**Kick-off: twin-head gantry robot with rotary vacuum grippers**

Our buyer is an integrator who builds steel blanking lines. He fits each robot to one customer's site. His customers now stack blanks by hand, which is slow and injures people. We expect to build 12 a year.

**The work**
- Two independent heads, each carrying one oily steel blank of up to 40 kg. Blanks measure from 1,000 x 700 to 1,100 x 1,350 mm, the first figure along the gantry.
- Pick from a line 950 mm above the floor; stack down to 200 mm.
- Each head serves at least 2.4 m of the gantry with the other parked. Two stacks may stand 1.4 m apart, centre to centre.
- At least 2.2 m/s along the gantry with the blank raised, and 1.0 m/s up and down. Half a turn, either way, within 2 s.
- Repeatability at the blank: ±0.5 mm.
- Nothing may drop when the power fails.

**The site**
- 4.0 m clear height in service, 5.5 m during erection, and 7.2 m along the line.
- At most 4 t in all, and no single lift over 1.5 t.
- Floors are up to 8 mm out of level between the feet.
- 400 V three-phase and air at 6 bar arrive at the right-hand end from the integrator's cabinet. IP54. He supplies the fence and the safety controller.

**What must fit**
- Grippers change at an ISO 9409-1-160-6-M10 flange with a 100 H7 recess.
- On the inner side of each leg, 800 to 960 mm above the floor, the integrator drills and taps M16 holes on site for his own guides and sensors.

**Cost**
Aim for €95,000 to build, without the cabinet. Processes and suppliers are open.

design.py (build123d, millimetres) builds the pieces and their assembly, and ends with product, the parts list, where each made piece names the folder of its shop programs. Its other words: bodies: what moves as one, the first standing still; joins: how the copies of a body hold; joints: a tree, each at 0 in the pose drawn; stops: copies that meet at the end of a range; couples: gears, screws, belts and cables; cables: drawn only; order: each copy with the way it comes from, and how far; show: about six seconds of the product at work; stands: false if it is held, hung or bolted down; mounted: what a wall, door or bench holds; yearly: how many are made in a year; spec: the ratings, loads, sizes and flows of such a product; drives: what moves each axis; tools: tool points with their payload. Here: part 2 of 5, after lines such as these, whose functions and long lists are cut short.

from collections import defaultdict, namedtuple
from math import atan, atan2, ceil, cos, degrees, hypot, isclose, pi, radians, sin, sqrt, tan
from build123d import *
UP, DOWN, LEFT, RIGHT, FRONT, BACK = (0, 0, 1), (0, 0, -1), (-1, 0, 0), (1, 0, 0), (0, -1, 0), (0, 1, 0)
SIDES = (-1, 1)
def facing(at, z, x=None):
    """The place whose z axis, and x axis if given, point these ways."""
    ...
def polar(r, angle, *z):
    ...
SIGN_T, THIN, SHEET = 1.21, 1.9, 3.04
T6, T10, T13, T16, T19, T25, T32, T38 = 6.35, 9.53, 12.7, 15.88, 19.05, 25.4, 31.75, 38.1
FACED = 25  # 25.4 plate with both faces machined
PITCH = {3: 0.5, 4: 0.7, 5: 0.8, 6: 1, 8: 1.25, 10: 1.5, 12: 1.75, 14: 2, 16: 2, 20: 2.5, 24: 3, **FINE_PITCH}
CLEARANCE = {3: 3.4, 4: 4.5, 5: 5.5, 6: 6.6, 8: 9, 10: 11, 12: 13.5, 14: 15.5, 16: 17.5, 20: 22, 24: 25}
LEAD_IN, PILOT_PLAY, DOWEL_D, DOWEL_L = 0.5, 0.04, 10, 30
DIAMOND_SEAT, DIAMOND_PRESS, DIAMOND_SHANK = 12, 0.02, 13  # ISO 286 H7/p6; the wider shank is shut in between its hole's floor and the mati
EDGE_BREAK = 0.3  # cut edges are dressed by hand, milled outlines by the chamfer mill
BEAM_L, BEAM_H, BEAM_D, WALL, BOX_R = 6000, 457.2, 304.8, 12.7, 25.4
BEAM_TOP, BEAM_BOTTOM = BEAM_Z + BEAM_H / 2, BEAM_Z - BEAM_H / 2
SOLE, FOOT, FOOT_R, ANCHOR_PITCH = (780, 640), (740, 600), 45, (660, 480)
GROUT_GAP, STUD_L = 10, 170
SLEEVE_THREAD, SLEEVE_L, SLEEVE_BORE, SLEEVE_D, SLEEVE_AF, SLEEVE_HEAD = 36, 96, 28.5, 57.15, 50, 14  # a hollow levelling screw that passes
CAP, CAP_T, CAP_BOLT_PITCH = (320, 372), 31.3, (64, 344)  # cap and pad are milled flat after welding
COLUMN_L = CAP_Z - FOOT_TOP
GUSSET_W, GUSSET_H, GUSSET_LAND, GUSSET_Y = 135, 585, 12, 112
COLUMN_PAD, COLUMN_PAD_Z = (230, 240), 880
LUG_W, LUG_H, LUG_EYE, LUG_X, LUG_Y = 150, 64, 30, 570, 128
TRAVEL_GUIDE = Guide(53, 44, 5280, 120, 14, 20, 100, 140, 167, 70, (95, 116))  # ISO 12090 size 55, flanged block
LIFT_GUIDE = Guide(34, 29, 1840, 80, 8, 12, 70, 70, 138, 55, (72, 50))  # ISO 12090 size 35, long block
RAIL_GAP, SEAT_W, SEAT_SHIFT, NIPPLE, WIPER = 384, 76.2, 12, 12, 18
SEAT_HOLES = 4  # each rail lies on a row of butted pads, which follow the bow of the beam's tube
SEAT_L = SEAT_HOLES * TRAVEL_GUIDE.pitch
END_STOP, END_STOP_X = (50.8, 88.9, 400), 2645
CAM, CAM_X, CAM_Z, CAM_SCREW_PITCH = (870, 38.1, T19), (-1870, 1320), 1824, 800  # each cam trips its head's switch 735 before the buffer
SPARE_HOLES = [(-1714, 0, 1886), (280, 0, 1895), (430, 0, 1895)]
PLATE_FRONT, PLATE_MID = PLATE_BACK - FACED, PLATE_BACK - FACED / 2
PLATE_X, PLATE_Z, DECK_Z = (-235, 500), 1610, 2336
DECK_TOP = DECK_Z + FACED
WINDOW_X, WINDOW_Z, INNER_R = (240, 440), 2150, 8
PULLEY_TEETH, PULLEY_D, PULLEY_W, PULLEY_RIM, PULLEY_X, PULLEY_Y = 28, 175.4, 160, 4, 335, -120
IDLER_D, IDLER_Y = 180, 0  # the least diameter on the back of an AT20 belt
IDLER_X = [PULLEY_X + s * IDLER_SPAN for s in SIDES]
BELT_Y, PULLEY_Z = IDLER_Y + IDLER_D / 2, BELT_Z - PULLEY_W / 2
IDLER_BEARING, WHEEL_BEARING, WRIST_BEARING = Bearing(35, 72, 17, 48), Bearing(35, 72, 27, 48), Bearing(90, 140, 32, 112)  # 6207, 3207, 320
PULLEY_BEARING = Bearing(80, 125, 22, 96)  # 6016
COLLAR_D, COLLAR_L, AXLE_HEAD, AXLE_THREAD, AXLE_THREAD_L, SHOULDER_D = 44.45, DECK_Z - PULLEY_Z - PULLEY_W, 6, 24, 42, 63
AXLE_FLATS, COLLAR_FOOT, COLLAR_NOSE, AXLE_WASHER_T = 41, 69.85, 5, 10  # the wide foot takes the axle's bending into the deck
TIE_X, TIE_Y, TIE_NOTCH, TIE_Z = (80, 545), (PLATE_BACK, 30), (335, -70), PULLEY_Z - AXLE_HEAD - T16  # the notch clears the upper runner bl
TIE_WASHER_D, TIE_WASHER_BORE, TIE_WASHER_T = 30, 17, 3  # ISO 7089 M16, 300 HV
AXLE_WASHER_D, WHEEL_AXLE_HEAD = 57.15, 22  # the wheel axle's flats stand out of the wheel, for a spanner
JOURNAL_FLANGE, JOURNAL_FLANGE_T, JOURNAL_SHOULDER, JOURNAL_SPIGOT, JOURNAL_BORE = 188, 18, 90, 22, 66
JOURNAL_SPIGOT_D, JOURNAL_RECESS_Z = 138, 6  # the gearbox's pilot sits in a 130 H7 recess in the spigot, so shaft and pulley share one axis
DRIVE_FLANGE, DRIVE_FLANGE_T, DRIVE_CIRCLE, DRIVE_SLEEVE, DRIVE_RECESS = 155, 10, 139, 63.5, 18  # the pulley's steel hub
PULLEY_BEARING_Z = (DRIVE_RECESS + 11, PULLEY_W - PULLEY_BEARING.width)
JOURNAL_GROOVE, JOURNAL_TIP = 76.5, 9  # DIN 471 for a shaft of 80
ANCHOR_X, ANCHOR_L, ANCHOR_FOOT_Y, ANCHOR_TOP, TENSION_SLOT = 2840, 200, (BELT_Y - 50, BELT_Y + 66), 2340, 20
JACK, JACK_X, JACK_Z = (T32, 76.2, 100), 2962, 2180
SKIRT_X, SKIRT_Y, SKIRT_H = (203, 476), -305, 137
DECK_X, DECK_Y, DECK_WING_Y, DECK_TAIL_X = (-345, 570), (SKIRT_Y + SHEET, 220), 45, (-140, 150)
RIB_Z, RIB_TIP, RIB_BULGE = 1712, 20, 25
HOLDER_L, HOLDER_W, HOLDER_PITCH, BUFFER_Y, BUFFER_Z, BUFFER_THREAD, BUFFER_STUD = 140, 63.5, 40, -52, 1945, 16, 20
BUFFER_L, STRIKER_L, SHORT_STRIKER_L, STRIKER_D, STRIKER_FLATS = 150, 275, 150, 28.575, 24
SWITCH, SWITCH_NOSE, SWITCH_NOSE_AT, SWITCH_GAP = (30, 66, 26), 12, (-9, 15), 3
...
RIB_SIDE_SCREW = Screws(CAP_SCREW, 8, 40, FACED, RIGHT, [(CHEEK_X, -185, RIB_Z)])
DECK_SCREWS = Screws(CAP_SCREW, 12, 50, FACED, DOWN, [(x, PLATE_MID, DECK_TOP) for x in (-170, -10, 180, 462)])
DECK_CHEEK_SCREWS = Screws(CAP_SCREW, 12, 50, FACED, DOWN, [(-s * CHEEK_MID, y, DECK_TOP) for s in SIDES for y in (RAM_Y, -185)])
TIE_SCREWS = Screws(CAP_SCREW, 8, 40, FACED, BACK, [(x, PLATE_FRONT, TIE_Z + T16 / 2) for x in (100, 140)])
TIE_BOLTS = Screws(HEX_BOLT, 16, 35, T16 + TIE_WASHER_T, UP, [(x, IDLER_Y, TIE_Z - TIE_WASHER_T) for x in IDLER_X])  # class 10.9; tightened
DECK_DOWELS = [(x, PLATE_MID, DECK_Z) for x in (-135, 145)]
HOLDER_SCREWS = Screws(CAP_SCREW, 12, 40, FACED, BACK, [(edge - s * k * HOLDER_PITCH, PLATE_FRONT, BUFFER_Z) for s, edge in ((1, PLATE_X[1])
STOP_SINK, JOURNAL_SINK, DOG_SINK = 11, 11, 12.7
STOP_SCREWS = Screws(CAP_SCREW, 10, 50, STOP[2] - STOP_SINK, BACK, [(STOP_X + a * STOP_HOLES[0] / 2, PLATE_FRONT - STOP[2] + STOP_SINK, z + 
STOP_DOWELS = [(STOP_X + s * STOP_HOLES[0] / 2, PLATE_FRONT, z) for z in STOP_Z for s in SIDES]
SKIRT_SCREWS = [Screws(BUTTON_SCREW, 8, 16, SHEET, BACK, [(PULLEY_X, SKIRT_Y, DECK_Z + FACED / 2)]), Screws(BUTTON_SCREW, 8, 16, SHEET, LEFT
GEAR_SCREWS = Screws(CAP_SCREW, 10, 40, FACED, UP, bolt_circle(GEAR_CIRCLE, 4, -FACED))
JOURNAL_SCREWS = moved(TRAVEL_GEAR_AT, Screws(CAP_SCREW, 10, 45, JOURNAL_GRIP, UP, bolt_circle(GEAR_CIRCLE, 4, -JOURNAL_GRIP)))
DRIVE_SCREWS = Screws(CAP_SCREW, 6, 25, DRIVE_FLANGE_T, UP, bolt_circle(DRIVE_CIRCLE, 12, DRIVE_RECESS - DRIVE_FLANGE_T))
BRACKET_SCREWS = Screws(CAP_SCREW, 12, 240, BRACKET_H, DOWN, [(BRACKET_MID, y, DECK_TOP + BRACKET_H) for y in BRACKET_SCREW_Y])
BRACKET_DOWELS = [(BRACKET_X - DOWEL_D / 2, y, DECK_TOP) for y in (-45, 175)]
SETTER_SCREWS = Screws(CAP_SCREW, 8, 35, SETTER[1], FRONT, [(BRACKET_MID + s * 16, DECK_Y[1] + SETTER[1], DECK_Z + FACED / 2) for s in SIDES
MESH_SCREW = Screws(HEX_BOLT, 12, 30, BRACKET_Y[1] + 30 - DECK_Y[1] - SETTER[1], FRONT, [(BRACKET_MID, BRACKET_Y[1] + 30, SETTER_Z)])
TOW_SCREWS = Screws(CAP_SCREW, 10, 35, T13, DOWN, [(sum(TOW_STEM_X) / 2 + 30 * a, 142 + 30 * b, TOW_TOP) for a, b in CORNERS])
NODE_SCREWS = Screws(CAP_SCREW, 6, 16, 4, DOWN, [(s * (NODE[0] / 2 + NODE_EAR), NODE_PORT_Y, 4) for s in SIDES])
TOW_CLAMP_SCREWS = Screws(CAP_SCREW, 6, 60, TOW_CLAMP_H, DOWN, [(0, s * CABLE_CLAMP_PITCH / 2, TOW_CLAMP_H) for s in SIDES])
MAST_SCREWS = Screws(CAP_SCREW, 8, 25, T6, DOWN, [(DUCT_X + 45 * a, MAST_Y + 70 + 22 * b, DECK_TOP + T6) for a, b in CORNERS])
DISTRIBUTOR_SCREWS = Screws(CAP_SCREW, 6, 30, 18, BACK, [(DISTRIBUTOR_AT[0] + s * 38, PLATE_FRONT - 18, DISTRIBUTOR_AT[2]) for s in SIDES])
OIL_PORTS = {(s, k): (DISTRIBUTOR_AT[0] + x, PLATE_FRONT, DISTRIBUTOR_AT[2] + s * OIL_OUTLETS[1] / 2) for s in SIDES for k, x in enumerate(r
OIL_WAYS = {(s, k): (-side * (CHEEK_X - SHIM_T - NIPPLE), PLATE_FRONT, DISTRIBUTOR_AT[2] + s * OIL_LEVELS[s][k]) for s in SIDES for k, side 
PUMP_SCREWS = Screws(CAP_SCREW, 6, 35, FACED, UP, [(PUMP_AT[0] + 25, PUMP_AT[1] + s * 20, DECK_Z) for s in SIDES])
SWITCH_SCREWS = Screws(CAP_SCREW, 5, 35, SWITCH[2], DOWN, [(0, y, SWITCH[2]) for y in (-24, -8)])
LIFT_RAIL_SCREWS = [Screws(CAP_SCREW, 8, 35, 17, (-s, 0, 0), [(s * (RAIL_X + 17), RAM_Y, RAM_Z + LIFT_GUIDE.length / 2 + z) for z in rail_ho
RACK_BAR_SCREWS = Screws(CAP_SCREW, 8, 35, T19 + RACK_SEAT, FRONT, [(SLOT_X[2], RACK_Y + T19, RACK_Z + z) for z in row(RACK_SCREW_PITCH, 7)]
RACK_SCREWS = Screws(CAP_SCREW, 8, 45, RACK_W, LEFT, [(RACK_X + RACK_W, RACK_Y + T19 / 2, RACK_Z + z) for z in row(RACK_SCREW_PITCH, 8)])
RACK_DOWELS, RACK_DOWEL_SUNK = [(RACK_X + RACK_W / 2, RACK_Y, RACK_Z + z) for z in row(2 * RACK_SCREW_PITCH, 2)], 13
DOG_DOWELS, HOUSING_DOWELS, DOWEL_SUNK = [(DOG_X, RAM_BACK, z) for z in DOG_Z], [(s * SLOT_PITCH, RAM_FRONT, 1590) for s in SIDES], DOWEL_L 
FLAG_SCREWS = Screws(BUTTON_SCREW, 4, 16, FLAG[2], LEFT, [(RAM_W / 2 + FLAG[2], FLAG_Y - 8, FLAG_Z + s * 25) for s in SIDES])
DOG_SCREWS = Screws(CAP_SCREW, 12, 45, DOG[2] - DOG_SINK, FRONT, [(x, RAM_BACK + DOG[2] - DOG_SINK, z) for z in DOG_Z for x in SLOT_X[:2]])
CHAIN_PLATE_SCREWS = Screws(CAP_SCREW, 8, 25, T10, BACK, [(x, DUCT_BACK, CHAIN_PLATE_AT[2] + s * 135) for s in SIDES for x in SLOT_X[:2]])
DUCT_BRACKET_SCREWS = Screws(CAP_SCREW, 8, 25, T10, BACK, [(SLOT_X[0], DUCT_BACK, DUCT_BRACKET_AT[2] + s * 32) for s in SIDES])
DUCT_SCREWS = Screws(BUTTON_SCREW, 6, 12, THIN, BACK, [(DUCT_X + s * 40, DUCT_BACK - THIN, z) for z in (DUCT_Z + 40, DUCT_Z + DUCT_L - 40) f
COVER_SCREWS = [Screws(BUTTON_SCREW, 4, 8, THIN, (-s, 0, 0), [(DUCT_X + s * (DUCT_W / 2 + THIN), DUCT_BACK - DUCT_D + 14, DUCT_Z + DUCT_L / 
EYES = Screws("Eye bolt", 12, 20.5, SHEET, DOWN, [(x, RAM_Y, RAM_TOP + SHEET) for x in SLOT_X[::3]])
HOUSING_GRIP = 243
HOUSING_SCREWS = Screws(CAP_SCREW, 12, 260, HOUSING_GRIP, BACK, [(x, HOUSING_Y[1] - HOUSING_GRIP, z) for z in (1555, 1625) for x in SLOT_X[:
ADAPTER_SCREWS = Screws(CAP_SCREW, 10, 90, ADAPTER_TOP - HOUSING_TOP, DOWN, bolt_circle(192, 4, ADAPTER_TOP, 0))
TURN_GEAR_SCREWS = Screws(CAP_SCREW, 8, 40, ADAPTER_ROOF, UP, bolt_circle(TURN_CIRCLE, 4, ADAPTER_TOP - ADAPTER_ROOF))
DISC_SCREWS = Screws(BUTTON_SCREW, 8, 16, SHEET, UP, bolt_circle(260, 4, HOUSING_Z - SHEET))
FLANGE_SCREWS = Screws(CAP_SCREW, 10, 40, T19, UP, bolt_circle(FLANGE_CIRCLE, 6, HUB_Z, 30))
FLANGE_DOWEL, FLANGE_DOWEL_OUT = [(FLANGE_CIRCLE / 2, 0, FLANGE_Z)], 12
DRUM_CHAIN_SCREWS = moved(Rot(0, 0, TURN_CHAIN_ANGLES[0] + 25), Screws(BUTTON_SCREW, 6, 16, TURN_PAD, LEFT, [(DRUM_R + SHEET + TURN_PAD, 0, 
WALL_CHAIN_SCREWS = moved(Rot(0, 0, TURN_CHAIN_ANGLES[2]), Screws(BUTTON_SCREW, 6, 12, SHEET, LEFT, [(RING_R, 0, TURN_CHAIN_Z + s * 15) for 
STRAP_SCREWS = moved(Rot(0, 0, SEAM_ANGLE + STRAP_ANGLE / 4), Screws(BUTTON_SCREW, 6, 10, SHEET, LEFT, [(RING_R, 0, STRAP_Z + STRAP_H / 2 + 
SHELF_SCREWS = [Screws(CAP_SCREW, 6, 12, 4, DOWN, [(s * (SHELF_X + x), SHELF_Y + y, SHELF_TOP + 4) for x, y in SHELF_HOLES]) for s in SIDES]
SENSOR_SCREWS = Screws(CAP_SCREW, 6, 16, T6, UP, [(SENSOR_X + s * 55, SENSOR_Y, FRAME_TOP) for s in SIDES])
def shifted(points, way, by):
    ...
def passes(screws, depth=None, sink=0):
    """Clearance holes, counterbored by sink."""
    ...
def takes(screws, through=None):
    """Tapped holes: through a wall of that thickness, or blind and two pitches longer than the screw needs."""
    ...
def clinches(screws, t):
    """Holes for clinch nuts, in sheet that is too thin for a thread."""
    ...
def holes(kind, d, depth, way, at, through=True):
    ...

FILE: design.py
HOLES = {name: [moved(AT[name].inverse(), h) for group in groups for h in group] for name, groups in {
    "Sole plate": [holes("drill", SLEEVE_BORE, T38, DOWN, shifted(STUDS.at, DOWN, T32 + GROUT_GAP))],
    "Foot": [holes("tap", SLEEVE_THREAD, T32, DOWN, STUDS.at)],
    "Column": [takes(BUTTON_SCREWS, WALL)],
    "Column cap": [passes(CAP_BOLTS)],
    "Beam pad": [takes(CAP_BOLTS, CAP_T)],
    "Beam": [takes(END_STOP_SCREWS, WALL), takes(CAM_SCREWS, WALL), takes(ANCHOR_SCREWS, WALL), takes(JACK_BLOCK_SCREWS, WALL),
             takes(CABLE_COVER_SCREWS, WALL), takes(CABLE_CLAMP_SCREWS, WALL), holes("tap", 10, WALL, BACK, SPARE_HOLES)],
    "Rail seat": [takes(some(TRAVEL_RAIL_SCREWS, 0, SEAT_HOLES), FACED)],
    "End stop": [passes(some(END_STOP_SCREWS, 0, 4)), holes("tap", BUFFER_THREAD, END_STOP[0], LEFT, [(-END_STOP_X, BUFFER_Y, BUFFER_Z)])],  # right through, so that one piece serves both ends
    "Cam": [passes(some(CAM_SCREWS, 0, 2), sink=CAM[2] - CAM_SCREWS.grip)],
    "Anchor upright": [passes(some(CLAMP_SCREWS, 0, 6), T25), *[holes("tap", 12, 36, (-s, 0, 0), [(s * ANCHOR_L / 2 - ANCHOR_X, BELT_Y - T25 / 2, JACK_Z)], False) for s in SIDES]],
    "Jack block": [passes(JACK_SCREWS[0], JACK[0]), passes(some(JACK_BLOCK_SCREWS, 0, 2))],
    "Connector plate": [takes(CONNECTOR_SCREWS, T6), takes(EARTH_SCREWS["frame"], T6)],
    "Cable cover": [passes(CABLE_COVER_SCREWS)],
    "Trough": [passes(some(TROUGH_SCREWS, 0, 4)), *[clinches(moved(Pos(-TROUGH_L, 0, 0), s), SHEET) for s in TROUGH_CHAIN_SCREWS]],
    "Trough bracket": [takes(some(TROUGH_SCREWS, 0, 2), T6)],
    "Carriage plate": [passes(TRAVEL_BLOCK_SCREWS, sink=BLOCK_SINK), passes(CHEEK_SCREWS), passes(RIB_SCREWS), passes(TIE_SCREWS), passes(HOLDER_SCREWS), takes(STOP_SCREWS, FACED), takes(DECK_SCREWS),
                       takes(DISTRIBUTOR_SCREWS), takes(moved(SWITCH_AT[1], SWITCH_SCREWS)), holes("ream", DOWEL_D, 18, DOWN, DECK_DOWELS[1:], False),
                       holes("ream", DIAMOND_SEAT, DIAMOND_SHANK, DOWN, DECK_DOWELS[:1], False),
                       holes("drill", CLEARANCE[6], FACED, BACK, [*OIL_PORTS.values(), *OIL_WAYS.values()]), holes("ream", DOWEL_D, 18, BACK, STOP_DOWELS[1::2], False),
                       holes("ream", DIAMOND_SEAT, DIAMOND_SHANK, BACK, STOP_DOWELS[::2], False)],
    "Deck": [passes(DECK_SCREWS), passes(DECK_CHEEK_SCREWS), takes(BRACKET_SCREWS, FACED), passes(moved(TRAVEL_GEAR_AT, GEAR_SCREWS)), passes(PUMP_SCREWS), takes(TOW_SCREWS, FACED),
             takes(MAST_SCREWS, FACED), *map(takes, SKIRT_SCREWS), holes("ream", DOWEL_D + 0.02, FACED, UP, DECK_DOWELS), takes(SETTER_SCREWS),
             holes("ream", DOWEL_D, 18, DOWN, BRACKET_DOWELS, False), holes("drill", LEAD_HOLE, FACED, DOWN, [(*LEAD_HOLE_AT, DECK_TOP)]), holes("drill", PIN_D + 0.5, FACED, DOWN, [PIN_PARKED]),
             holes("bore", JOURNAL_SPIGOT_D, FACED, DOWN, [(PULLEY_X, PULLEY_Y, DECK_TOP)]), holes("bore", IDLER_BEARING.bore + 0.15, FACED, DOWN, [(x, IDLER_Y, DECK_TOP) for x in IDLER_X])],
    "Cheek": [passes(LIFT_BLOCK_SCREWS[1]), takes(some(CHEEK_SCREWS, 0, 4)), takes(some(DECK_CHEEK_SCREWS, 0, 2)), passes(RIB_SIDE_SCREW), takes(moved(SWITCH_AT[0], SWITCH_SCREWS)),
              holes("drill", CLEARANCE[SWITCH_NOSE], FACED, LEFT, [tuple((SWITCH_AT[0] * Pos(SWITCH_NOSE_AT)).position)]), holes("drill", PIN_D + 0.5, FACED, LEFT, [(CHEEK_OUT, PIN_Y, PIN_Z)])],
    "Rib": [takes(RIB_SCREWS), takes(RIB_SIDE_SCREW)],
    "Skirt": [*map(passes, SKIRT_SCREWS)],
    "Buffer holder": [takes(some(HOLDER_SCREWS, 0, 2)), takes(moved(Pos(-HOLDER_PITCH, 0, 0), some(HOLDER_SCREWS, 1, 2))),
                      holes("tap", BUFFER_THREAD, BUFFER_STUD + 4, LEFT, [(PLATE_X[1], BUFFER_Y, BUFFER_Z)], False)],
    "Lift stop": [passes(some(STOP_SCREWS, 0, 4), sink=STOP_SINK), holes("ream", DOWEL_D + 0.02, 18, FRONT, STOP_DOWELS[:2], False),
                  holes("tap", ABSORBER_THREAD, STOP[1], UP, [(STOP_X, ABSORBER_Y, STOP_Z[0] - STOP[1] / 2)])],
    "Idler axle": [takes(some(TIE_BOLTS, 0, 1))],
    "Idler tie": [passes(moved(Pos(0, 0, TIE_WASHER_T), TIE_BOLTS), T16), takes(TIE_SCREWS)],
    "Pulley journal": [passes(JOURNAL_SCREWS, JOURNAL_FLANGE_T - JOURNAL_SINK, JOURNAL_SINK)],
    "Pulley hub": [passes(moved(AT["Pulley hub"], DRIVE_SCREWS))],
    "Setting block": [passes(SETTER_SCREWS), takes(MESH_SCREW, SETTER[1])],
    "Lift bracket": [passes(BRACKET_SCREWS), passes(moved(LIFT_GEAR_AT, GEAR_SCREWS)), holes("bore", GEAR_PILOT + 0.1, FACED, LEFT, [(BRACKET_X + FACED, PINION_Y, GEAR_Z)]),
                     holes("bore", WHEEL_BEARING.bore + 0.02, FACED, LEFT, [(BRACKET_X + FACED, WHEEL_Y, GEAR_Z)]), holes("tap", FELT_THREAD, FACED, LEFT, shifted([FELT_AT.position], RIGHT, FACED))],
    "Tow arm": [passes(TOW_SCREWS), takes(moved(NODE_AT, NODE_SCREWS), T13), *[takes(moved(at, chain_screws(chain, False)), T13) for at, chain in zip(TRAVEL_CHAIN_AT, TRAVEL_CHAINS)],
                takes(moved(TOW_CLAMP_AT, TOW_CLAMP_SCREWS), T13), takes(EARTH_SCREWS["carriage"], T13), takes(EARTH_SCREWS["lift chain"], T13)],
    "Chain mast": [passes(MAST_SCREWS), takes(moved(LIFT_CHAIN_AT, chain_screws(LIFT_CHAIN, True)), T6)],
    "Ram": [*map(takes, LIFT_RAIL_SCREWS), takes(EYES), takes(FLAG_SCREWS, RAM_WALL), holes("drill", PIN_D + 0.5, RAM_WALL, RIGHT, [(-RAM_W / 2, PIN_Y, PIN_Z)]),
            holes("ream", DOWEL_D + 0.02, RAM_WALL + RACK_SEAT, FRONT, RACK_DOWELS),
            holes("ream", DOWEL_D + 0.02, RAM_WALL, FRONT, DOG_DOWELS), holes("ream", DOWEL_D + 0.02, RAM_WALL, BACK, HOUSING_DOWELS)],
    "Flag": [passes(FLAG_SCREWS)],
    "Ram cap": [passes(EYES)],
    "Rack": [passes(RACK_SCREWS), holes("ream", DIAMOND_SEAT, DIAMOND_SHANK, BACK, RACK_DOWELS[:1], False), holes("ream", DOWEL_D, RACK_DOWEL_SUNK + 1, BACK, RACK_DOWELS[1:], False)],
    "Rack bar": [passes(RACK_BAR_SCREWS, T19), takes(RACK_SCREWS, T25)],
    "Dog": [passes(some(DOG_SCREWS, 0, 2), sink=DOG_SINK), holes("ream", DOWEL_D, DOWEL_SUNK + 1, BACK, DOG_DOWELS[:1], False)],
    "Chain plate": [passes(CHAIN_PLATE_SCREWS), takes(some(DUCT_SCREWS, 2, 4), T10), takes(EARTH_SCREWS["ram"], T10), takes(moved(LIFT_CHAIN_AT, chain_screws(LIFT_CHAIN, False)), T10)],
    "Duct bracket": [passes(DUCT_BRACKET_SCREWS), takes(some(DUCT_SCREWS, 0, 2), T10)],
    "Duct": [passes(DUCT_SCREWS), passes(moved(Pos(0, LUG_T, 0), EARTH_SCREWS["ram"]), THIN), *[clinches(s, THIN) for s in COVER_SCREWS]],
    "Duct cover": [*map(passes, COVER_SCREWS)],
    "Wrist housing": [passes(HOUSING_SCREWS, sink=HOUSING_Y[1] - HOUSING_Y[0] - HOUSING_GRIP), takes(ADAPTER_SCREWS), takes(DISC_SCREWS),
                      holes("ream", DIAMOND_SEAT, DIAMOND_SHANK, FRONT, shifted(HOUSING_DOWELS[:1], FRONT, AXIS_Y), False),
                      holes("ream", DOWEL_D, DOWEL_SUNK + 1, FRONT, shifted(HOUSING_DOWELS[1:], FRONT, AXIS_Y), False)],
    "Adapter": [passes(ADAPTER_SCREWS), passes(moved(Pos(0, 0, ADAPTER_ROOF), TURN_GEAR_SCREWS)._replace(way=DOWN))],
    "Spindle": [takes(FLANGE_SCREWS, FLANGE_T), holes("ream", DOWEL_D, DOWEL_L - FLANGE_DOWEL_OUT + 1, UP, FLANGE_DOWEL, False)],
    "Drum disc": [passes(DISC_SCREWS)],
    "Drum": [clinches(DRUM_CHAIN_SCREWS, SHEET)],
    "Tray wall": [passes(STRAP_SCREWS), passes(moved(Rot(0, 0, 180), WALL_CHAIN_SCREWS))],
    "Seam strap": [clinches(STRAP_SCREWS, SHEET)],
    "Hub plate": [passes(FLANGE_SCREWS), holes("ream", DOWEL_D + 0.02, FLANGE_DOWEL_OUT + 1, DOWN, FLANGE_DOWEL, False), holes("bore", FLANGE_PILOT, T19, DOWN, [(0, 0, FLANGE_Z)])],
    "Cup holder": [holes("drill", PLUNGER_THREAD - PITCH[PLUNGER_THREAD], CUP_HOLDER_L, DOWN, [(*CUPS[0], CUP_HOLDER_TOP)]), holes("tap", PLUNGER_THREAD, 36, DOWN, [(*CUPS[0], CUP_HOLDER_TOP)], False)],
    "Shelf": [takes(SHELF_SCREWS[1], T6)],
    "Sensor shelf": [passes(SENSOR_SCREWS)],
}.items()}

# ---------------------------------------------------------------- folded, rolled, sawn and turned shapes
Fold = namedtuple("Fold", "line t radius length")  # the line runs through the middle of the sheet
FEED_RISE, FEED_KNEE_SHIFT = tan(radians(FEED_SLOPE)), tan(radians(FEED_SLOPE / 2))


def feed_line(drop, start):
    """A line along the feed duct, drop below its top, from x = start to the connector plate; about the top of the knee."""
    knee = drop * FEED_KNEE_SHIFT
    return [(start - FEED_KNEE, -drop - (knee + FEED_KNEE - start) * FEED_RISE), (knee, -drop), (FEED_END - FEED_KNEE, -drop)]


def channel(width, leg, t):
    """A U of that outer width, with its back on y = 0 and its legs reaching to y = leg."""
    x, y = (width - t) / 2, t / 2 * leg / abs(leg)
    return [(-x, leg), (-x, y), (x, y), (x, leg)]


SKIRT_W = SKIRT_X[1] - SKIRT_X[0]
FOLDS = {
    "Trough": Fold(channel(TROUGH_W, TROUGH_H, SHEET), SHEET, 4, TROUGH_L),
    "Trough bracket": Fold([(T6 / 2, -ANGLE_W), (T6 / 2, -T6 / 2), (ANGLE_L, -T6 / 2)], T6, 10, ANGLE_W),
    "Cable cover": Fold([(-FEED_W / 2 - CABLE_COVER_FLANGE, THIN / 2), (-FEED_W / 2, THIN / 2), (-FEED_W / 2, CABLE_COVER_H), (FEED_W / 2, CABLE_COVER_H), (FEED_W / 2, 0)],
                        THIN, 2, CABLE_COVER_X[1] - CABLE_COVER_X[0]),
    "Feed roof": Fold(feed_line(SHEET / 2, FEED_MOUTH + 5), SHEET, FEED_R - SHEET, FEED_W),
    "Feed floor": Fold(feed_line(FEED_H - SHEET / 2, FEED_MOUTH + 80), SHEET, FEED_R - FEED_H, FEED_W),
    "Skirt": Fold([(x + SKIRT_W / 2, y) for x, y in channel(SKIRT_W, PLATE_FRONT - SKIRT_Y - INNER_R - 2, SHEET)], SHEET, 4, SKIRT_H),
    "Chain mast": Fold([(T6 / 2, MAST_H), (T6 / 2, T6 / 2), (MAST_FOOT, T6 / 2)], T6, 10, MAST_W),
    "Duct": Fold(channel(DUCT_W, -DUCT_D, THIN), THIN, 2, DUCT_L),
    "Duct cover": Fold(channel(DUCT_W + 2 * THIN, COVER_LEG, THIN), THIN, 2, DUCT_L),
}
WINDOW_R = 6
WINDOWS = {  # place, width across the fold's length, height along it
    "Chain mast": (facing((T6 / 2, sum(MAST_WINDOW[1:]) / 2, MAST_W / 2), RIGHT, BACK), MAST_WINDOW[2] - MAST_WINDOW[1], MAST_WINDOW[0]),
    "Duct": (facing(((DUCT_W - THIN) / 2, sum(DUCT_WINDOW_Y) / 2, sum(DUCT_WINDOW_Z) / 2 - DUCT_Z), RIGHT, BACK), DUCT_WINDOW_Y[1] - DUCT_WINDOW_Y[0], DUCT_WINDOW_Z[1] - DUCT_WINDOW_Z[0]),
}
Roll = namedtuple("Roll", "radius t height angle")
ROLLS = {"Tray wall": Roll(RING_IN, SHEET, RING_H, 180), "Seam strap": Roll(RING_IN - SHEET, SHEET, STRAP_H, STRAP_ANGLE),
         "Drum": Roll(DRUM_R, SHEET, DRUM_H, 360 - DRUM_GAP), "Ring sign": Roll(RING_R, SIGN_T, SIGN[1], SIGN_ANGLE)}

Tube = namedtuple("Tube", "length width start end", defaults=(TUBE, (0, 0), (0, 0)))  # each end has a mitre and a bevel
BRACE_RUN = Vector(BRACE_X - POST_X, FRAME_Y - POST_Y - TUBE, BRACE_Z - STRUT_Z)
BRACE_SLOPE = degrees(atan2(-BRACE_RUN.Z, hypot(BRACE_RUN.X, BRACE_RUN.Y)))
BRACE_MITRE = degrees(atan(BRACE_RUN.X / BRACE_RUN.Y / cos(radians(BRACE_SLOPE))))
TUBES = {
    "Frame end": Tube(2 * FRAME_X, TUBE, (45, 0), (-45, 0)), "Frame side": Tube(2 * FRAME_Y, TUBE, (45, 0), (-45, 0)),
    "Cross bar": Tube(2 * FRAME_X - TUBE), "Outer tie": Tube(FRAME_Y - POST_Y - TUBE), "Inner tie": Tube(2 * POST_Y - TUBE),
    "Post": Tube(HUB_Z - FRAME_TOP, POST_W), "Tray bar": Tube(TRAY_BAR_L),
    "Strut": Tube((STRUT_Z - FRAME_TOP) / sin(radians(STRUT_SLOPE)), TUBE, (-STRUT_SLOPE, 0), (90 - STRUT_SLOPE, 0)),
    "Right brace": Tube(BRACE_RUN.length, TUBE, (-BRACE_MITRE, -BRACE_SLOPE), (-BRACE_MITRE, -BRACE_SLOPE)),
    "Left brace": Tube(BRACE_RUN.length, TUBE, (BRACE_MITRE, -BRACE_SLOPE), (BRACE_MITRE, -BRACE_SLOPE)),
}

Turned = namedtuple("Turned", "start outside inside", defaults=((),))  # steps of (diameter, z where it ends)
RELIEF_W, BORING_REACH = 6, 160
SPINDLE_SEAT, JOURNAL_SEAT = WRIST_BEARING.bore + 0.025, PULLEY_BEARING.bore - 0.02  # ISO 286 m6 and g6
RING_SEAT, CUP_SEAT = IDLER_BEARING.outside - 0.03, WRIST_BEARING.outside - 0.03  # ISO 286 N7


def axle(stack, head):
    """Head, a shank through the stack of bearings, collar and plate, a relief and the thread."""
    shank = stack + COLLAR_L + FACED - 3
    return Turned(-head, [(COLLAR_D, 0), (IDLER_BEARING.bore, shank), (AXLE_THREAD - 4.4, shank + RELIEF_W), (AXLE_THREAD, shank + 3 + AXLE_THREAD_L)])


WHEEL_SEAT_Z = WHEEL_W - WHEEL_SHOULDER - WHEEL_BEARING.width

LOCK_THREAD_Z = (SPIGOT_Z - FLANGE_Z - 1, SPIGOT_Z - FLANGE_Z + LOCK_NUT_H + 3)
IDLER_SPACER_L = PULLEY_W - 2 * IDLER_BEARING.width
PULLEY_SPACER_L, JOURNAL_CLIP_Z = PULLEY_BEARING_Z[1] - PULLEY_BEARING_Z[0] - PULLEY_BEARING.width, PULLEY_Z + PULLEY_BEARING_Z[0] - DECK_Z
TURNED = {
    "Anchor sleeve": Turned(0, [(SLEEVE_THREAD, SLEEVE_L - SLEEVE_HEAD - 4), (SLEEVE_THREAD - 2.2, SLEEVE_L - SLEEVE_HEAD), (SLEEVE_D, SLEEVE_L)], [(SLEEVE_BORE, SLEEVE_L)]),
    "Striker": Turned(-STRIKER_L, [(STRIKER_D, 0), (BUFFER_THREAD - 3, 4), (BUFFER_THREAD, BUFFER_STUD)]),
    "Short striker": Turned(-SHORT_STRIKER_L, [(STRIKER_D, 0), (BUFFER_THREAD - 3, 4), (BUFFER_THREAD, BUFFER_STUD)]),
    "Idler roller": Turned(0, [(IDLER_D, PULLEY_W)], [(RING_SEAT, IDLER_BEARING.width), (SHOULDER_D, PULLEY_W - IDLER_BEARING.width), (RING_SEAT, PULLEY_W)]),
    "Idler spacer": Turned(0, [(COLLAR_D, IDLER_SPACER_L)], [(IDLER_BEARING.bore + 0.5, IDLER_SPACER_L)]),
    "Collar": Turned(0, [(COLLAR_D, COLLAR_NOSE), (COLLAR_FOOT, COLLAR_L)], [(IDLER_BEARING.bore + 0.5, COLLAR_L)]),
    "Axle washer": Turned(0, [(AXLE_WASHER_D, AXLE_WASHER_T)], [(CLEARANCE[AXLE_THREAD], AXLE_WASHER_T)]),
    "Idler axle": axle(PULLEY_W, AXLE_HEAD),
    "Wheel axle": axle(WHEEL_BEARING.width, WHEEL_AXLE_HEAD),
    "End washer": Turned(0, [(END_WASHER_D, END_WASHER_T)], [(CLEARANCE[16], END_WASHER_T)]),
    "Pinion": Turned(0, [(MODULE * (PINION_TEETH + 2), PINION_W)], [(GEAR_SHAFT, PINION_W)]),
    "Lift wheel": Turned(0, [(MODULE * (WHEEL_TEETH + 2), WHEEL_W)], [(RING_SEAT, WHEEL_SEAT_Z - CIRCLIP_GROOVE), (CIRCLIP_D, WHEEL_SEAT_Z), (RING_SEAT, WHEEL_W - WHEEL_SHOULDER), (SHOULDER_D, WHEEL_W)]),
    "Pulley journal": Turned(JOURNAL_CLIP_Z - JOURNAL_TIP, [(JOURNAL_SEAT, JOURNAL_CLIP_Z - CIRCLIP_GROOVE), (JOURNAL_GROOVE, JOURNAL_CLIP_Z), (JOURNAL_SEAT, -COLLAR_L),
                                                            (JOURNAL_SHOULDER, -JOURNAL_FLANGE_T), (JOURNAL_FLANGE, 0), (JOURNAL_SPIGOT_D - 0.1, JOURNAL_SPIGOT)],
                             [(JOURNAL_BORE, -COLLAR_L), (JOURNAL_BORE + 6, JOURNAL_RECESS_Z), (GEAR_PILOT, JOURNAL_SPIGOT)]),
    "Pulley hub": Turned(DRIVE_RECESS - DRIVE_FLANGE_T, [(DRIVE_FLANGE, DRIVE_RECESS), (DRIVE_SLEEVE, DRIVE_TOP)], [(GEAR_NECK, PULLEY_RECESS), (GEAR_SHAFT + 0.02, DRIVE_TOP)]),
    "Pulley spacer": Turned(0, [(88.9, PULLEY_SPACER_L)], [(PULLEY_BEARING.bore + 0.2, PULLEY_SPACER_L)]),
    "Centring ring": Turned(-4, [(FLANGE_PILOT + 8, 0), (FLANGE_PILOT + 0.08, T19 - 1), (FLANGE_PILOT - PILOT_PLAY, T19 + PILOT_L - 2)], [(FLANGE_PILOT - 16, T19 + PILOT_L - 2)]),
    "Adapter": Turned(SPIGOT_Z - HOUSING_TOP, [(CUP_SEAT - PILOT_PLAY, 0), (ADAPTER_D, ADAPTER_TOP - HOUSING_TOP)],
                      [(ADAPTER_ROOM, ADAPTER_TOP - ADAPTER_ROOF - HOUSING_TOP), (TURN_PILOT, ADAPTER_TOP - HOUSING_TOP)]),
    "Spindle": Turned(0, [(FLANGE_D, FLANGE_T), (SEAL_LAND, WRIST_BEARING_Z[0] - FLANGE_Z), (SPINDLE_SEAT, LOCK_THREAD_Z[0] - RELIEF_W),
                          (WRIST_BEARING.bore - 3, LOCK_THREAD_Z[0]), (WRIST_BEARING.bore, LOCK_THREAD_Z[1]), (SPINDLE_NECK, SPINDLE_TOP - FLANGE_Z)],
                      [(FLANGE_PILOT, PILOT_L), (SPINDLE_HOLLOW, SPINDLE_TOP - SPINDLE_HUB_L - FLANGE_Z), (TURN_SHAFT, SPINDLE_TOP - FLANGE_Z)]),
    "Wrist housing": Turned(0, [], [(CUP_SEAT, WRIST_BEARING_Z[0] + WRIST_BEARING.width - HOUSING_Z), (CUP_SHOULDER, WRIST_BEARING_Z[1] - HOUSING_Z), (CUP_SEAT, HOUSING_TOP - HOUSING_Z)]),
}


# ---------------------------------------------------------------- features that several pieces share
ON_BASE = (Align.CENTER, Align.CENTER, Align.MIN)
ON_EDGE = (Align.CENTER, Align.MIN)


def drill(table):
    """Cuts a hole table: clearance, reamed and bored holes, counterbores, and threads with their core holes."""
    for h in table:
        with Locations(*[facing(p, h.way) for p in h.at]):
            Cylinder(h.d / 2, h.depth + 0.1 * h.through, align=ON_BASE, mode=Mode.SUBTRACT)
            if h.kind == "tap" and not h.through:
                Cylinder(core_drill(h.d) / 2, h.depth + 3 * PITCH[h.d], align=ON_BASE, mode=Mode.SUBTRACT)
            if h.kind == "bore":
                Cone(h.d / 2 + LEAD_IN, h.d / 2, LEAD_IN, align=ON_BASE, mode=Mode.SUBTRACT)


def core_drill(m):
    return {8: 6.8, 12: 10.2}.get(m, m - PITCH[m])


def rod(d, z0, z1, at=Location(), mode=Mode.ADD):
    with Locations(at * Pos(0, 0, z0)):
        Cylinder(d / 2, z1 - z0, align=ON_BASE, mode=mode)


def contour(start, steps, outward):
    """(radius, z) along a row of turned steps, with a lead-in chamfer on each end and each shoulder that stands out. A circlip's groove keeps its edges."""
    points, z = [], start
    grooves = [k for k in range(1, len(steps)) if isclose(steps[k][1] - steps[k - 1][1], CIRCLIP_GROOVE)]
    for k, (d, end) in enumerate(steps):
        before = k == 0 or k - 1 not in grooves and outward * (d - steps[k - 1][0]) > (1 if outward > 0 else 4) and (outward > 0 or z - start < BORING_REACH)
        after = k == len(steps) - 1 or k + 1 not in grooves and outward * (d - steps[k + 1][0]) > (1 if outward > 0 else 4)
        points += [(d / 2 - outward * LEAD_IN, z), (d / 2, z + LEAD_IN)] if before else [(d / 2, z)]
        points += [(d / 2, end - LEAD_IN), (d / 2 - outward * LEAD_IN, end)] if after else [(d / 2, end)]
        z = end
    return points


def section_of(outer, inner):
    with BuildSketch(Plane.XZ) as sketch:
        Polygon(*outer, *reversed(inner or [(0, outer[0][1]), (0, outer[-1][1])]), align=None)
    return sketch.sketch


def half_section(name):
    """The face that a turned piece is revolved from."""
    start, outside, inside = TURNED[name]
    return section_of(contour(start, outside, 1), contour(start, inside, -1))


def bore_section(name):
    start, _, inside = TURNED[name]
    return section_of(contour(start, inside, -1), [])


def folded_section(name):
    fold = FOLDS[name]
    with BuildSketch() as sketch:
        with BuildLine():
            FilletPolyline(*fold.line, radius=fold.radius + fold.t / 2)
        trace(line_width=fold.t)
    return sketch.sketch


def window(name):
    place, width, height = WINDOWS[name]
    with BuildSketch(place) as sketch:
        RectangleRounded(width, height, WINDOW_R)
    return sketch.sketch


def gear_outline(teeth):
    """Involute teeth with one tooth on +x."""
    r, alpha = MODULE * teeth / 2, radians(PRESSURE_ANGLE)
    base, root, tip = r * cos(alpha), r - 1.25 * MODULE, r + MODULE

    def half(radius):
        roll = sqrt(max((radius / base) ** 2 - 1, 0))
        return degrees((pi * MODULE / 2 - BACKLASH) / (2 * r) + tan(alpha) - alpha - roll + atan(roll))

    low = max(base, root)
    radii = [low + (tip - low) * (k / 4) ** 1.5 for k in range(5)]
    with BuildSketch() as sketch:
        with BuildLine():
            for angle in (360 * k / teeth for k in range(teeth)):
                for s in SIDES:
                    Spline(*[polar(q, angle + s * half(q)) for q in radii])
                    if root < low:
                        Line(polar(root, angle + s * half(low)), polar(low, angle + s * half(low)))
                CenterArc((0, 0), tip, angle - half(tip), 2 * half(tip))
                CenterArc((0, 0), root, angle + half(low), 360 / teeth - 2 * half(low))
        make_face()
    return sketch.sketch


def keyway(key, z0, z1):
    with Locations((0, 0, z0)):
        Box(key.shaft / 2 + KEYWAY, key.width, z1 - z0, align=(Align.MIN, Align.CENTER, Align.MIN), mode=Mode.SUBTRACT)


def plate(size, radius, t, table=()):
    """A rectangular plate with round corners, broken edges and its holes."""
    with BuildPart() as part:
        with BuildSketch():
            RectangleRounded(*size, radius)
        extrude(amount=t)
        chamfer(part.edges().filter_by(Plane.XY), EDGE_BREAK)
        drill(table)
    return part.part


def bar(size, table):
    """A sawn length of flat bar with its holes."""
    with BuildPart() as part:
        with BuildSketch():
            Rectangle(*size[:2])
        extrude(amount=size[2])
        drill(table)
    return part.part


def folded(name):
    with BuildPart() as part:
        extrude(folded_section(name), amount=FOLDS[name].length, dir=UP)
        rims = part.faces().filter_by(Plane.XY, reverse=True).sort_by(SortBy.AREA)[:2]
        chamfer(part.edges().filter_by(Plane.XY) + rims.edges().filter_by(Axis.Z), EDGE_BREAK)
        if name in WINDOWS:
            extrude(window(name), amount=FOLDS[name].t, both=True, mode=Mode.SUBTRACT)
        drill(HOLES.get(name, ()))
    return part.part


def rolled(name):
    roll = ROLLS[name]
    with BuildPart() as part:
        with BuildSketch(Plane.XZ), Locations((roll.radius, 0)):
            Rectangle(roll.t, roll.height, align=Align.MIN)
        revolve(axis=Axis.Z, revolution_arc=roll.angle)
        chamfer(part.edges(), EDGE_BREAK)
        drill(HOLES.get(name, ()))
    return part.part


def tube(name):
    cut = TUBES[name]
    with BuildPart() as part:
        with BuildSketch(Plane.YZ.offset(-2 * TUBE)):
            RectangleRounded(cut.width, TUBE, TUBE_R)
            Rectangle(cut.width - 2 * TUBE_WALL, TUBE - 2 * TUBE_WALL, mode=Mode.SUBTRACT)
        extrude(amount=cut.length + 4 * TUBE)
        for x, (mitre, bevel), keep in ((0, cut.start, Keep.TOP), (cut.length, cut.end, Keep.BOTTOM)):
            split(bisect_by=Plane((x, 0, 0), z_dir=(1, -tan(radians(mitre)), -tan(radians(bevel)))), keep=keep)
        if not any(cut.start + cut.end):  # slanted ends lie under a weld all round
            chamfer(part.edges().filter_by(Plane.YZ), EDGE_BREAK)
    return part.part


# ---------------------------------------------------------------- made pieces: columns and beam
def make_sole_plate():
    return plate(SOLE, FOOT_R, T38, HOLES["Sole plate"])


def make_foot():
    return plate(FOOT, FOOT_R, T32, HOLES["Foot"])


def make_column():
    with BuildPart() as part:
        with BuildSketch():
            RectangleRounded(BEAM_D, BEAM_D, BOX_R)
            offset(amount=-WALL, mode=Mode.SUBTRACT)
        extrude(amount=COLUMN_L)
        drill(HOLES["Column"])
    return part.part


def web(width, height, t):
    with BuildPart() as part:
        with BuildSketch():
            Polygon((GUSSET_LAND, 0), (width, 0), (width, GUSSET_LAND), (GUSSET_LAND, height), (0, height), (0, GUSSET_LAND), align=None)
        extrude(amount=t)
        chamfer(part.edges().filter_by(Plane.XY), EDGE_BREAK)
    return part.part


def make_gusset():
    return web(GUSSET_W, GUSSET_H, T13)


def make_column_pad():
    return plate(COLUMN_PAD, 10, T25)


def make_column_cap():  # faced after welding
    return plate(CAP, 10, CAP_T, HOLES["Column cap"])


def make_beam_pad():  # faced after welding
    with BuildPart() as part:
        add(plate(CAP, 10, CAP_T, HOLES["Beam pad"]))
        chamfer(part.faces().sort_by(Axis.Z)[-1].inner_wires().edges(), EDGE_BREAK)
    return part.part


def make_anchor_sleeve():
    with BuildPart() as part:
        revolve(half_section("Anchor sleeve"), Axis.Z)
        with Locations((0, 0, SLEEVE_L)), PolarLocations(SLEEVE_AF / 2, 6):
            Box(SLEEVE_D, SLEEVE_D, SLEEVE_HEAD, align=(Align.MIN, Align.CENTER, Align.MAX), mode=Mode.SUBTRACT)
    return part.part


def make_beam():
    with BuildPart() as part:
        with BuildSketch(Plane.YZ):
            RectangleRounded(BEAM_D, BEAM_H, BOX_R)
            offset(amount=-WALL, mode=Mode.SUBTRACT)
        extrude(amount=BEAM_L / 2, both=True)
        chamfer(part.edges().filter_by(Plane.YZ), EDGE_BREAK)
        drill(HOLES["Beam"])
    return part.part


def make_beam_end():
    return plate((BEAM_D - WALL, BEAM_H - WALL), BOX_R - WALL / 2, T6)


def make_rail_seat():  # all pads and their datum shoulders are milled in one set-up, on the welded and stress-relieved beam
    with BuildPart() as part:
        with BuildSketch(), Locations((0, SEAT_SHIFT)):
            Rectangle(SEAT_L, SEAT_W)
        extrude(amount=T32)
        with Locations((0, TRAVEL_GUIDE.width / 2, FACED)):
            Box(SEAT_L, SEAT_W, T32, align=(Align.CENTER, Align.MAX, Align.MIN), mode=Mode.SUBTRACT)
        drill(HOLES["Rail seat"])
    return part.part


def make_lifting_lug():
    with BuildPart() as part:
        with BuildSketch():
            with BuildLine():
                arch = ThreePointArc((LUG_W / 2, 0), (0, LUG_H), (-LUG_W / 2, 0))
                Line(arch @ 1, arch @ 0)
            make_face()
            with Locations((0, LUG_EYE)):
                SlotOverall(2 * LUG_EYE, LUG_EYE, mode=Mode.SUBTRACT)
        extrude(amount=T13)
        chamfer(part.edges().filter_by(Plane.XY), EDGE_BREAK)
    return part.part


def make_end_stop():
    return bar(END_STOP, HOLES["End stop"])


def make_cam():
    return bar(CAM, HOLES["Cam"])


def make_jack_block():
    return bar(JACK, HOLES["Jack block"])


def make_anchor_foot():
    with BuildPart() as part:
        with BuildSketch():
            RectangleRounded(ANCHOR_L + 20, ANCHOR_FOOT_Y[1] - ANCHOR_FOOT_Y[0], 6)
            with Locations(*[p[:2] for p in moved(AT["Anchor foot"].inverse(), ANCHOR_SCREWS).at[:3]]):
                SlotCenterToCenter(TENSION_SLOT, CLEARANCE[12], mode=Mode.SUBTRACT)
        extrude(amount=T13)
        chamfer(part.edges().filter_by(Plane.XY), EDGE_BREAK)
    return part.part


def make_anchor_upright():
    with BuildPart() as part:
        with BuildSketch():
            Rectangle(ANCHOR_L, ANCHOR_TOP - BEAM_TOP - T13, align=ON_EDGE)
        extrude(amount=T25)
        chamfer(part.edges(), EDGE_BREAK)
        drill(HOLES["Anchor upright"])
    return part.part


def make_trough():
    return folded("Trough")


def make_trough_bracket():
    return folded("Trough bracket")


def make_cable_cover():
    return folded("Cable cover")


def make_feed_side():
    top, bottom, base = feed_line(0, FEED_MOUTH), feed_line(FEED_H, FEED_MOUTH), BEAM_TOP - FEED_TOP
    heel = bottom[1][0] + (base + FEED_H) / FEED_RISE
    with BuildPart() as part:
        with BuildSketch() as sketch:
            Polygon((top[0][0], base), (heel, base), *bottom[1:], *reversed(top), align=None)
            fillet(sketch.vertices().sort_by_distance(top[1])[0], FEED_R)
            fillet(sketch.vertices().sort_by_distance(bottom[1])[0], FEED_R - FEED_H)
        extrude(amount=SHEET)
        chamfer(part.edges().filter_by(Plane.XY), EDGE_BREAK)
    return part.part


def make_feed_roof():
    return folded("Feed roof")


def make_feed_floor():
    return folded("Feed floor")


def make_connector_plate():
    with BuildPart() as part:
        with BuildSketch():
            RectangleRounded(*CONNECTOR_PLATE, 4, align=ON_EDGE)
            with Locations(*[(0, z - BEAM_TOP) for z in CONNECTOR_Z]):
                RectangleRounded(*CONNECTOR_CUT, 3, mode=Mode.SUBTRACT)
        extrude(amount=T6)
        chamfer(part.edges().filter_by(Plane.XY), EDGE_BREAK)
        drill(HOLES["Connector plate"])
    return part.part


# ---------------------------------------------------------------- made pieces: carriage
def make_carriage_plate():
    with BuildPart() as part:
        with BuildSketch():
            with Locations((PLATE_X[0], 0)):
                Rectangle(PLATE_X[1] - PLATE_X[0], DECK_Z - PLATE_Z, align=Align.MIN)
            with Locations((WINDOW_X[0], WINDOW_Z - PLATE_Z)):
                RectangleRounded(WINDOW_X[1] - WINDOW_X[0], 2 * (DECK_Z - WINDOW_Z), INNER_R, align=Align.MIN, mode=Mode.SUBTRACT)
        extrude(amount=FACED)
        drill(HOLES["Carriage plate"])
    return part.part


def make_deck():
    (left, right), (front, rear), (tail_left, tail_right) = DECK_X, DECK_Y, DECK_TAIL_X
    nose_left, nose_right, flare = SKIRT_X[0] + SHEET, SKIRT_X[1] - SHEET, rear - DECK_WING_Y
    with BuildPart() as part:
        with BuildSketch() as sketch:
            Polygon((left, front), (-nose_left, front), (-nose_left, PLATE_FRONT), (nose_left, PLATE_FRONT), (nose_left, front), (nose_right, front), (nose_right, PLATE_FRONT),
                    (right, PLATE_FRONT), (right, DECK_WING_Y), (tail_right + flare, DECK_WING_Y), (tail_right, rear), (tail_left, rear), (tail_left - flare, DECK_WING_Y),
                    (left, DECK_WING_Y), align=None)
            fillet(sketch.vertices(), INNER_R)
        extrude(amount=FACED)
        drill(HOLES["Deck"])
    return part.part


def make_cheek():
    with BuildPart() as part:
        with BuildSketch():
            Rectangle(PLATE_FRONT - SKIRT_Y, DECK_Z - CHEEK_Z, align=Align.MIN)
        extrude(amount=FACED)
        drill(HOLES["Cheek"])
    return part.part


def make_rib():
    length, depth = PLATE_X[1] - CHEEK_OUT - 5, PLATE_FRONT - SKIRT_Y - 5
    with BuildPart() as part:
        with BuildSketch():
            with BuildLine():
                edge = Polyline((length, -RIB_TIP), (length, 0), (0, 0), (0, -depth))
                SagittaArc(edge @ 1, edge @ 0, -RIB_BULGE)
            make_face()
        extrude(amount=T16)
        drill(HOLES["Rib"])
    return part.part


def make_skirt():
    return folded("Skirt")


def make_sign():
    return plate(SIGN, 3, SIGN_T)


def make_buffer_holder():
    return bar((HOLDER_L, HOLDER_W, HOLDER_W), HOLES["Buffer holder"])


STRIKER_FLAT_Z = (-45, -15)


def flatted_striker(name):
    with BuildPart() as part:
        revolve(half_section(name), Axis.Z)
        with Locations((0, 0, sum(STRIKER_FLAT_Z) / 2)), PolarLocations(STRIKER_FLATS / 2, 2):
            Box(STRIKER_D, STRIKER_D, STRIKER_FLAT_Z[1] - STRIKER_FLAT_Z[0], align=(Align.MIN, Align.CENTER, Align.CENTER), mode=Mode.SUBTRACT)
    return part.part


def make_striker():
    return flatted_striker("Striker")


def make_short_striker():
    return flatted_striker("Short striker")


def make_lift_stop():
    return bar(STOP, HOLES["Lift stop"])


def make_setting_block():
    return bar(SETTER, HOLES["Setting block"])


def make_pulley_journal():  # it carries the pulley's bearings and the belt's 14 kN, so that the gearbox gives torque only
    with BuildPart() as part:
        revolve(half_section("Pulley journal"), Axis.Z)
        drill(HOLES["Pulley journal"])
    return part.part


def make_pulley_hub():  # it slides on the keyed shaft, and finds its own centre before its flange screws are tightened
    with BuildPart() as part:
        revolve(half_section("Pulley hub"), Axis.Z)
        keyway(GEAR_KEY, PULLEY_RECESS, DRIVE_TOP)
        drill(HOLES["Pulley hub"])
    return part.part


def make_pulley_spacer():
    with BuildPart() as part:
        revolve(half_section("Pulley spacer"), Axis.Z)
    return part.part


def make_idler_roller():
    with BuildPart() as part:
        revolve(half_section("Idler roller"), Axis.Z)
    return part.part


def make_idler_spacer():
    with BuildPart() as part:
        revolve(half_section("Idler spacer"), Axis.Z)
    return part.part


def make_collar():
    with BuildPart() as part:
        revolve(half_section("Collar"), Axis.Z)
    return part.part


def make_axle_washer():
    with BuildPart() as part:
        revolve(half_section("Axle washer"), Axis.Z)
    return part.part


def headed_axle(name):
    with BuildPart() as part:
        revolve(half_section(name), Axis.Z)
        with PolarLocations(AXLE_FLATS / 2, 2):
            Box(COLLAR_D, COLLAR_D, -TURNED[name].start, align=(Align.MIN, Align.CENTER, Align.MAX), mode=Mode.SUBTRACT)
        drill(HOLES.get(name, ()))
    return part.part


def make_idler_axle():
    return headed_axle("Idler axle")


def make_idler_tie():  # it holds the lower ends of both idler axles against the belt's pull, and bears on the back of the carriage plate
    (left, right), (front, rear), (heel, notch) = TIE_X, TIE_Y, TIE_NOTCH
    with BuildPart() as part:
        with BuildSketch() as sketch:
            Polygon((left, front), (heel, front), (heel, notch), (right, notch), (right, rear), (left, rear), align=None)
            fillet(sketch.vertices(), INNER_R)
        extrude(amount=T16)
        drill(HOLES["Idler tie"])
    return part.part


def make_wheel_axle():
    return headed_axle("Wheel axle")


def make_end_washer():
    with BuildPart() as part:
        revolve(half_section("End washer"), Axis.Z)
    return part.part


def make_lift_bracket():
    with BuildPart() as part:
        with BuildSketch():
            with Locations((BRACKET_Y[0], 0)):
                Rectangle(BRACKET_Y[1] - BRACKET_Y[0], BRACKET_H, align=Align.MIN)
        extrude(amount=FACED)
        drill(HOLES["Lift bracket"])
    return part.part


def make_pinion():
    with BuildPart() as part:
        extrude(gear_outline(PINION_TEETH), amount=PINION_W, dir=UP)
        revolve(bore_section("Pinion"), Axis.Z, mode=Mode.SUBTRACT)
        keyway(GEAR_KEY, 0, PINION_W)
    return part.part


def make_lift_wheel():
    with BuildPart() as part:
        extrude(gear_outline(WHEEL_TEETH), amount=WHEEL_W, dir=UP)
        revolve(bore_section("Lift wheel"), Axis.Z, mode=Mode.SUBTRACT)
    return part.part


def make_tow_arm():
    left, right, front = TOW_STEM_X[0] - TOW_X, TOW_STEM_X[1] - TOW_X, TOW_STEM_Y - TROUGH_Y
    x, y, edge = TOW_HEAD[0] / 2, TOW_HEAD[1] / 2, DECK_Y[1] - TROUGH_Y
    with BuildPart() as part:
        with BuildSketch() as sketch:
            Polygon((left, front), (right, front), (right, edge), (-x, -y), (x, -y), (x, y), (-x, y), (left, y + x + left), align=None)
            fillet(sketch.vertices(), INNER_R)
        extrude(amount=T13)
        chamfer(part.edges().filter_by(Plane.XY), EDGE_BREAK)
        drill(HOLES["Tow arm"])
    return part.part


def make_chain_mast():
    return folded("Chain mast")


def make_mast_rib():
    return web(MAST_FOOT - 2 * T6, MAST_H - 10 * T6, T6)


# ---------------------------------------------------------------- made pieces: ram
def ram_section():
    """An extrusion with four T-slots in front and four behind, three webs, a pad and a rib on each side for the rails, and a strip for the rack.

    It comes from the extruder's long-bed mill with both rail grooves and the strip cut in one setting, straight and parallel within 0.03.
    """
    slots = [Location((x, -s * RAM_D / 2), 90 - 90 * s) for x in SLOT_X for s in SIDES]
    with BuildSketch() as voids:
        Rectangle(RAM_W - 2 * RAM_WALL, RAM_D - 2 * RAM_WALL)
        with Locations(*slots):
            Rectangle(SLOT_ROOM_W + 2 * RAM_WALL, SLOT_DEPTH + RAM_WALL, align=ON_EDGE, mode=Mode.SUBTRACT)
        with GridLocations(SLOT_X[3], 0, 3, 1):
            Rectangle(RAM_WALL, RAM_D, mode=Mode.SUBTRACT)
        with PolarLocations(SLOT_X[3] - RAM_RIB / 2, 2):
            Rectangle(RAM_W / 2, RAM_RIB, align=(Align.MIN, Align.CENTER), mode=Mode.SUBTRACT)
        with PolarLocations(RAIL_X - RAM_WALL - 2, 2):
            Rectangle(RAM_W / 2, RAM_PAD, align=(Align.MIN, Align.CENTER), mode=Mode.SUBTRACT)
        fillet(voids.vertices(), 2)
    with BuildSketch() as sketch:
        RectangleRounded(RAM_W, RAM_D, RAM_R)
        with Locations((RACK_STRIP_X[0], RAM_D / 2)):
            Rectangle(RACK_STRIP_X[1] - RACK_STRIP_X[0], RACK_SEAT, align=Align.MIN)
        with Locations(*[(s * RAM_W / 2, LIFT_GUIDE.width / 2) for s in SIDES]):
            Rectangle(2 * RAIL_SUNK, RAIL_GROOVE, align=(Align.CENTER, Align.MAX), mode=Mode.SUBTRACT)
        add(voids.sketch, mode=Mode.SUBTRACT)
        with Locations(*slots):
            Rectangle(SLOT_W, 2 * (SLOT_DEPTH - 1), mode=Mode.SUBTRACT)
            with Locations((0, SLOT_LIP)):
                RectangleRounded(SLOT_ROOM_W, SLOT_DEPTH - SLOT_LIP, 0.5, align=ON_EDGE, mode=Mode.SUBTRACT)
    return sketch.sketch


def make_ram():
    with BuildPart() as part:
        extrude(ram_section(), amount=RAM_L)
        drill(HOLES["Ram"])
    return part.part


def make_block_shim():  # each is ground to suit the measured ram and cheeks
    with BuildPart() as part:
        with BuildSketch():
            RectangleRounded(LIFT_GUIDE.block_l - 2 * WIPER, LIFT_GUIDE.block_w, 3)
            with GridLocations(*LIFT_GUIDE.holes, 2, 2):
                Circle(CLEARANCE[LIFT_GUIDE.screw] / 2, mode=Mode.SUBTRACT)
        extrude(amount=SHIM_T)
    return part.part


def make_ram_cap():
    return plate((RAM_W, RAM_D), RAM_R, SHEET, HOLES["Ram cap"])


def make_rack():
    slope = tan(radians(PRESSURE_ANGLE))
    gap = pi * MODULE / 4 + BACKLASH / 2
    top, root = gap + MODULE * slope, gap - 1.25 * MODULE * slope
    with BuildPart() as part:
        Box(RACK_L, RACK_W, RACK_H, align=ON_BASE)
        with BuildSketch(Plane.XZ), Locations((0, RACK_H)), GridLocations(pi * MODULE, 0, RACK_TEETH + 1, 1):
            Polygon((-top, 0), (-root, -2.25 * MODULE), (root, -2.25 * MODULE), (top, 0), align=None)
        extrude(amount=RACK_W, both=True, mode=Mode.SUBTRACT)
        drill(HOLES["Rack"])
    return part.part


def make_rack_bar():
    return bar((RACK_L, T25, T19), HOLES["Rack bar"])


def make_flag():
    return bar(FLAG, HOLES["Flag"])


def make_dog():
    return bar(DOG, HOLES["Dog"])


def make_chain_plate():
    return plate(CHAIN_PLATE, 14, T10, HOLES["Chain plate"])


def make_duct_bracket():
    return plate(DUCT_BRACKET, 10, T10, HOLES["Duct bracket"])


def make_duct():
    return folded("Duct")


def make_duct_cover():
    return folded("Duct cover")


# ---------------------------------------------------------------- made pieces: wrist, tray and gripper
def make_wrist_housing():
    with BuildPart() as part:
        with BuildSketch() as sketch:
            with Locations((0, HOUSING_Y[0])):
                Rectangle(HOUSING_W, HOUSING_Y[1] - HOUSING_Y[0], align=ON_EDGE)
            chamfer(sketch.vertices().group_by(Axis.Y)[0], HOUSING_BEVEL)
        extrude(amount=HOUSING_TOP - HOUSING_Z)
        revolve(bore_section("Wrist housing"), Axis.Z, mode=Mode.SUBTRACT)
        drill(HOLES["Wrist housing"])
    return part.part


def make_spindle():
    with BuildPart() as part:
        revolve(half_section("Spindle"), Axis.Z)
        keyway(SPINDLE_KEY, SPINDLE_TOP - SPINDLE_HUB_L - FLANGE_Z, SPINDLE_TOP - FLANGE_Z)
        drill(HOLES["Spindle"])
    return part.part


def make_centring_ring():
    with BuildPart() as part:
        revolve(half_section("Centring ring"), Axis.Z)
    return part.part


def make_adapter():
    with BuildPart() as part:
        revolve(half_section("Adapter"), Axis.Z)
        drill(HOLES["Adapter"])
    return part.part


def make_drum_disc():
    with BuildPart() as part:
        with BuildSketch():
            Circle(DRUM_R)
            Circle(DISC_HOLE / 2, mode=Mode.SUBTRACT)
        extrude(amount=SHEET)
        chamfer(part.edges().filter_by(Plane.XY), EDGE_BREAK)
        drill(HOLES["Drum disc"])
    return part.part


def make_drum():
    return rolled("Drum")


def make_tray_floor():
    with BuildPart() as part:
        with BuildSketch():
            Circle(RING_IN)
            Circle(TRAY_HOLE / 2, mode=Mode.SUBTRACT)
            with Locations(TRAY_PORT):
                RectangleRounded(*TRAY_PORT_SIZE, mode=Mode.SUBTRACT)
        extrude(amount=SHEET)
        chamfer(part.edges().filter_by(Plane.XY), EDGE_BREAK)
    return part.part


def make_tray_wall():
    return rolled("Tray wall")


def make_seam_strap():
    return rolled("Seam strap")


def make_ring_sign():
    return rolled("Ring sign")


def make_hub_plate():
    return plate(HUB, 15, T19, HOLES["Hub plate"])


def make_frame_end():
    return tube("Frame end")


def make_frame_side():
    return tube("Frame side")


def make_cross_bar():
    return tube("Cross bar")


def make_outer_tie():
    return tube("Outer tie")


def make_inner_tie():
    return tube("Inner tie")


def make_post():
    return tube("Post")


def make_strut():
    return tube("Strut")


def make_right_brace():
    return tube("Right brace")


def make_left_brace():
    with BuildPart() as part:
        mirror(make_right_brace(), about=Plane.XZ)
    return part.part


def make_tray_bar():
    return tube("Tray bar")


def make_cup_holder():
    return bar((TUBE, TUBE, CUP_HOLDER_L), HOLES["Cup holder"])


def make_shelf():
    return plate(SHELF, 5, T6, HOLES["Shelf"])


def make_sensor_shelf():
    with BuildPart() as part:
        with BuildSketch():
            RectangleRounded(*SENSOR_SHELF, 5)
            with Locations((SENSOR_X, 0)):
                Circle(PROBE_D / 2 + 1, mode=Mode.SUBTRACT)
        extrude(amount=T6)
        chamfer(part.edges().filter_by(Plane.XY), EDGE_BREAK)
        drill(HOLES["Sensor shelf"])
    return part.part

def make_distribution_board():
    with BuildPart() as part:
        with BuildSketch():
            Rectangle(*BOARD[:2])
            with GridLocations(*BOARD_HOLES, 2, 2):
                Circle(1.6, mode=Mode.SUBTRACT)
        extrude(amount=BOARD[2])
    return part.part
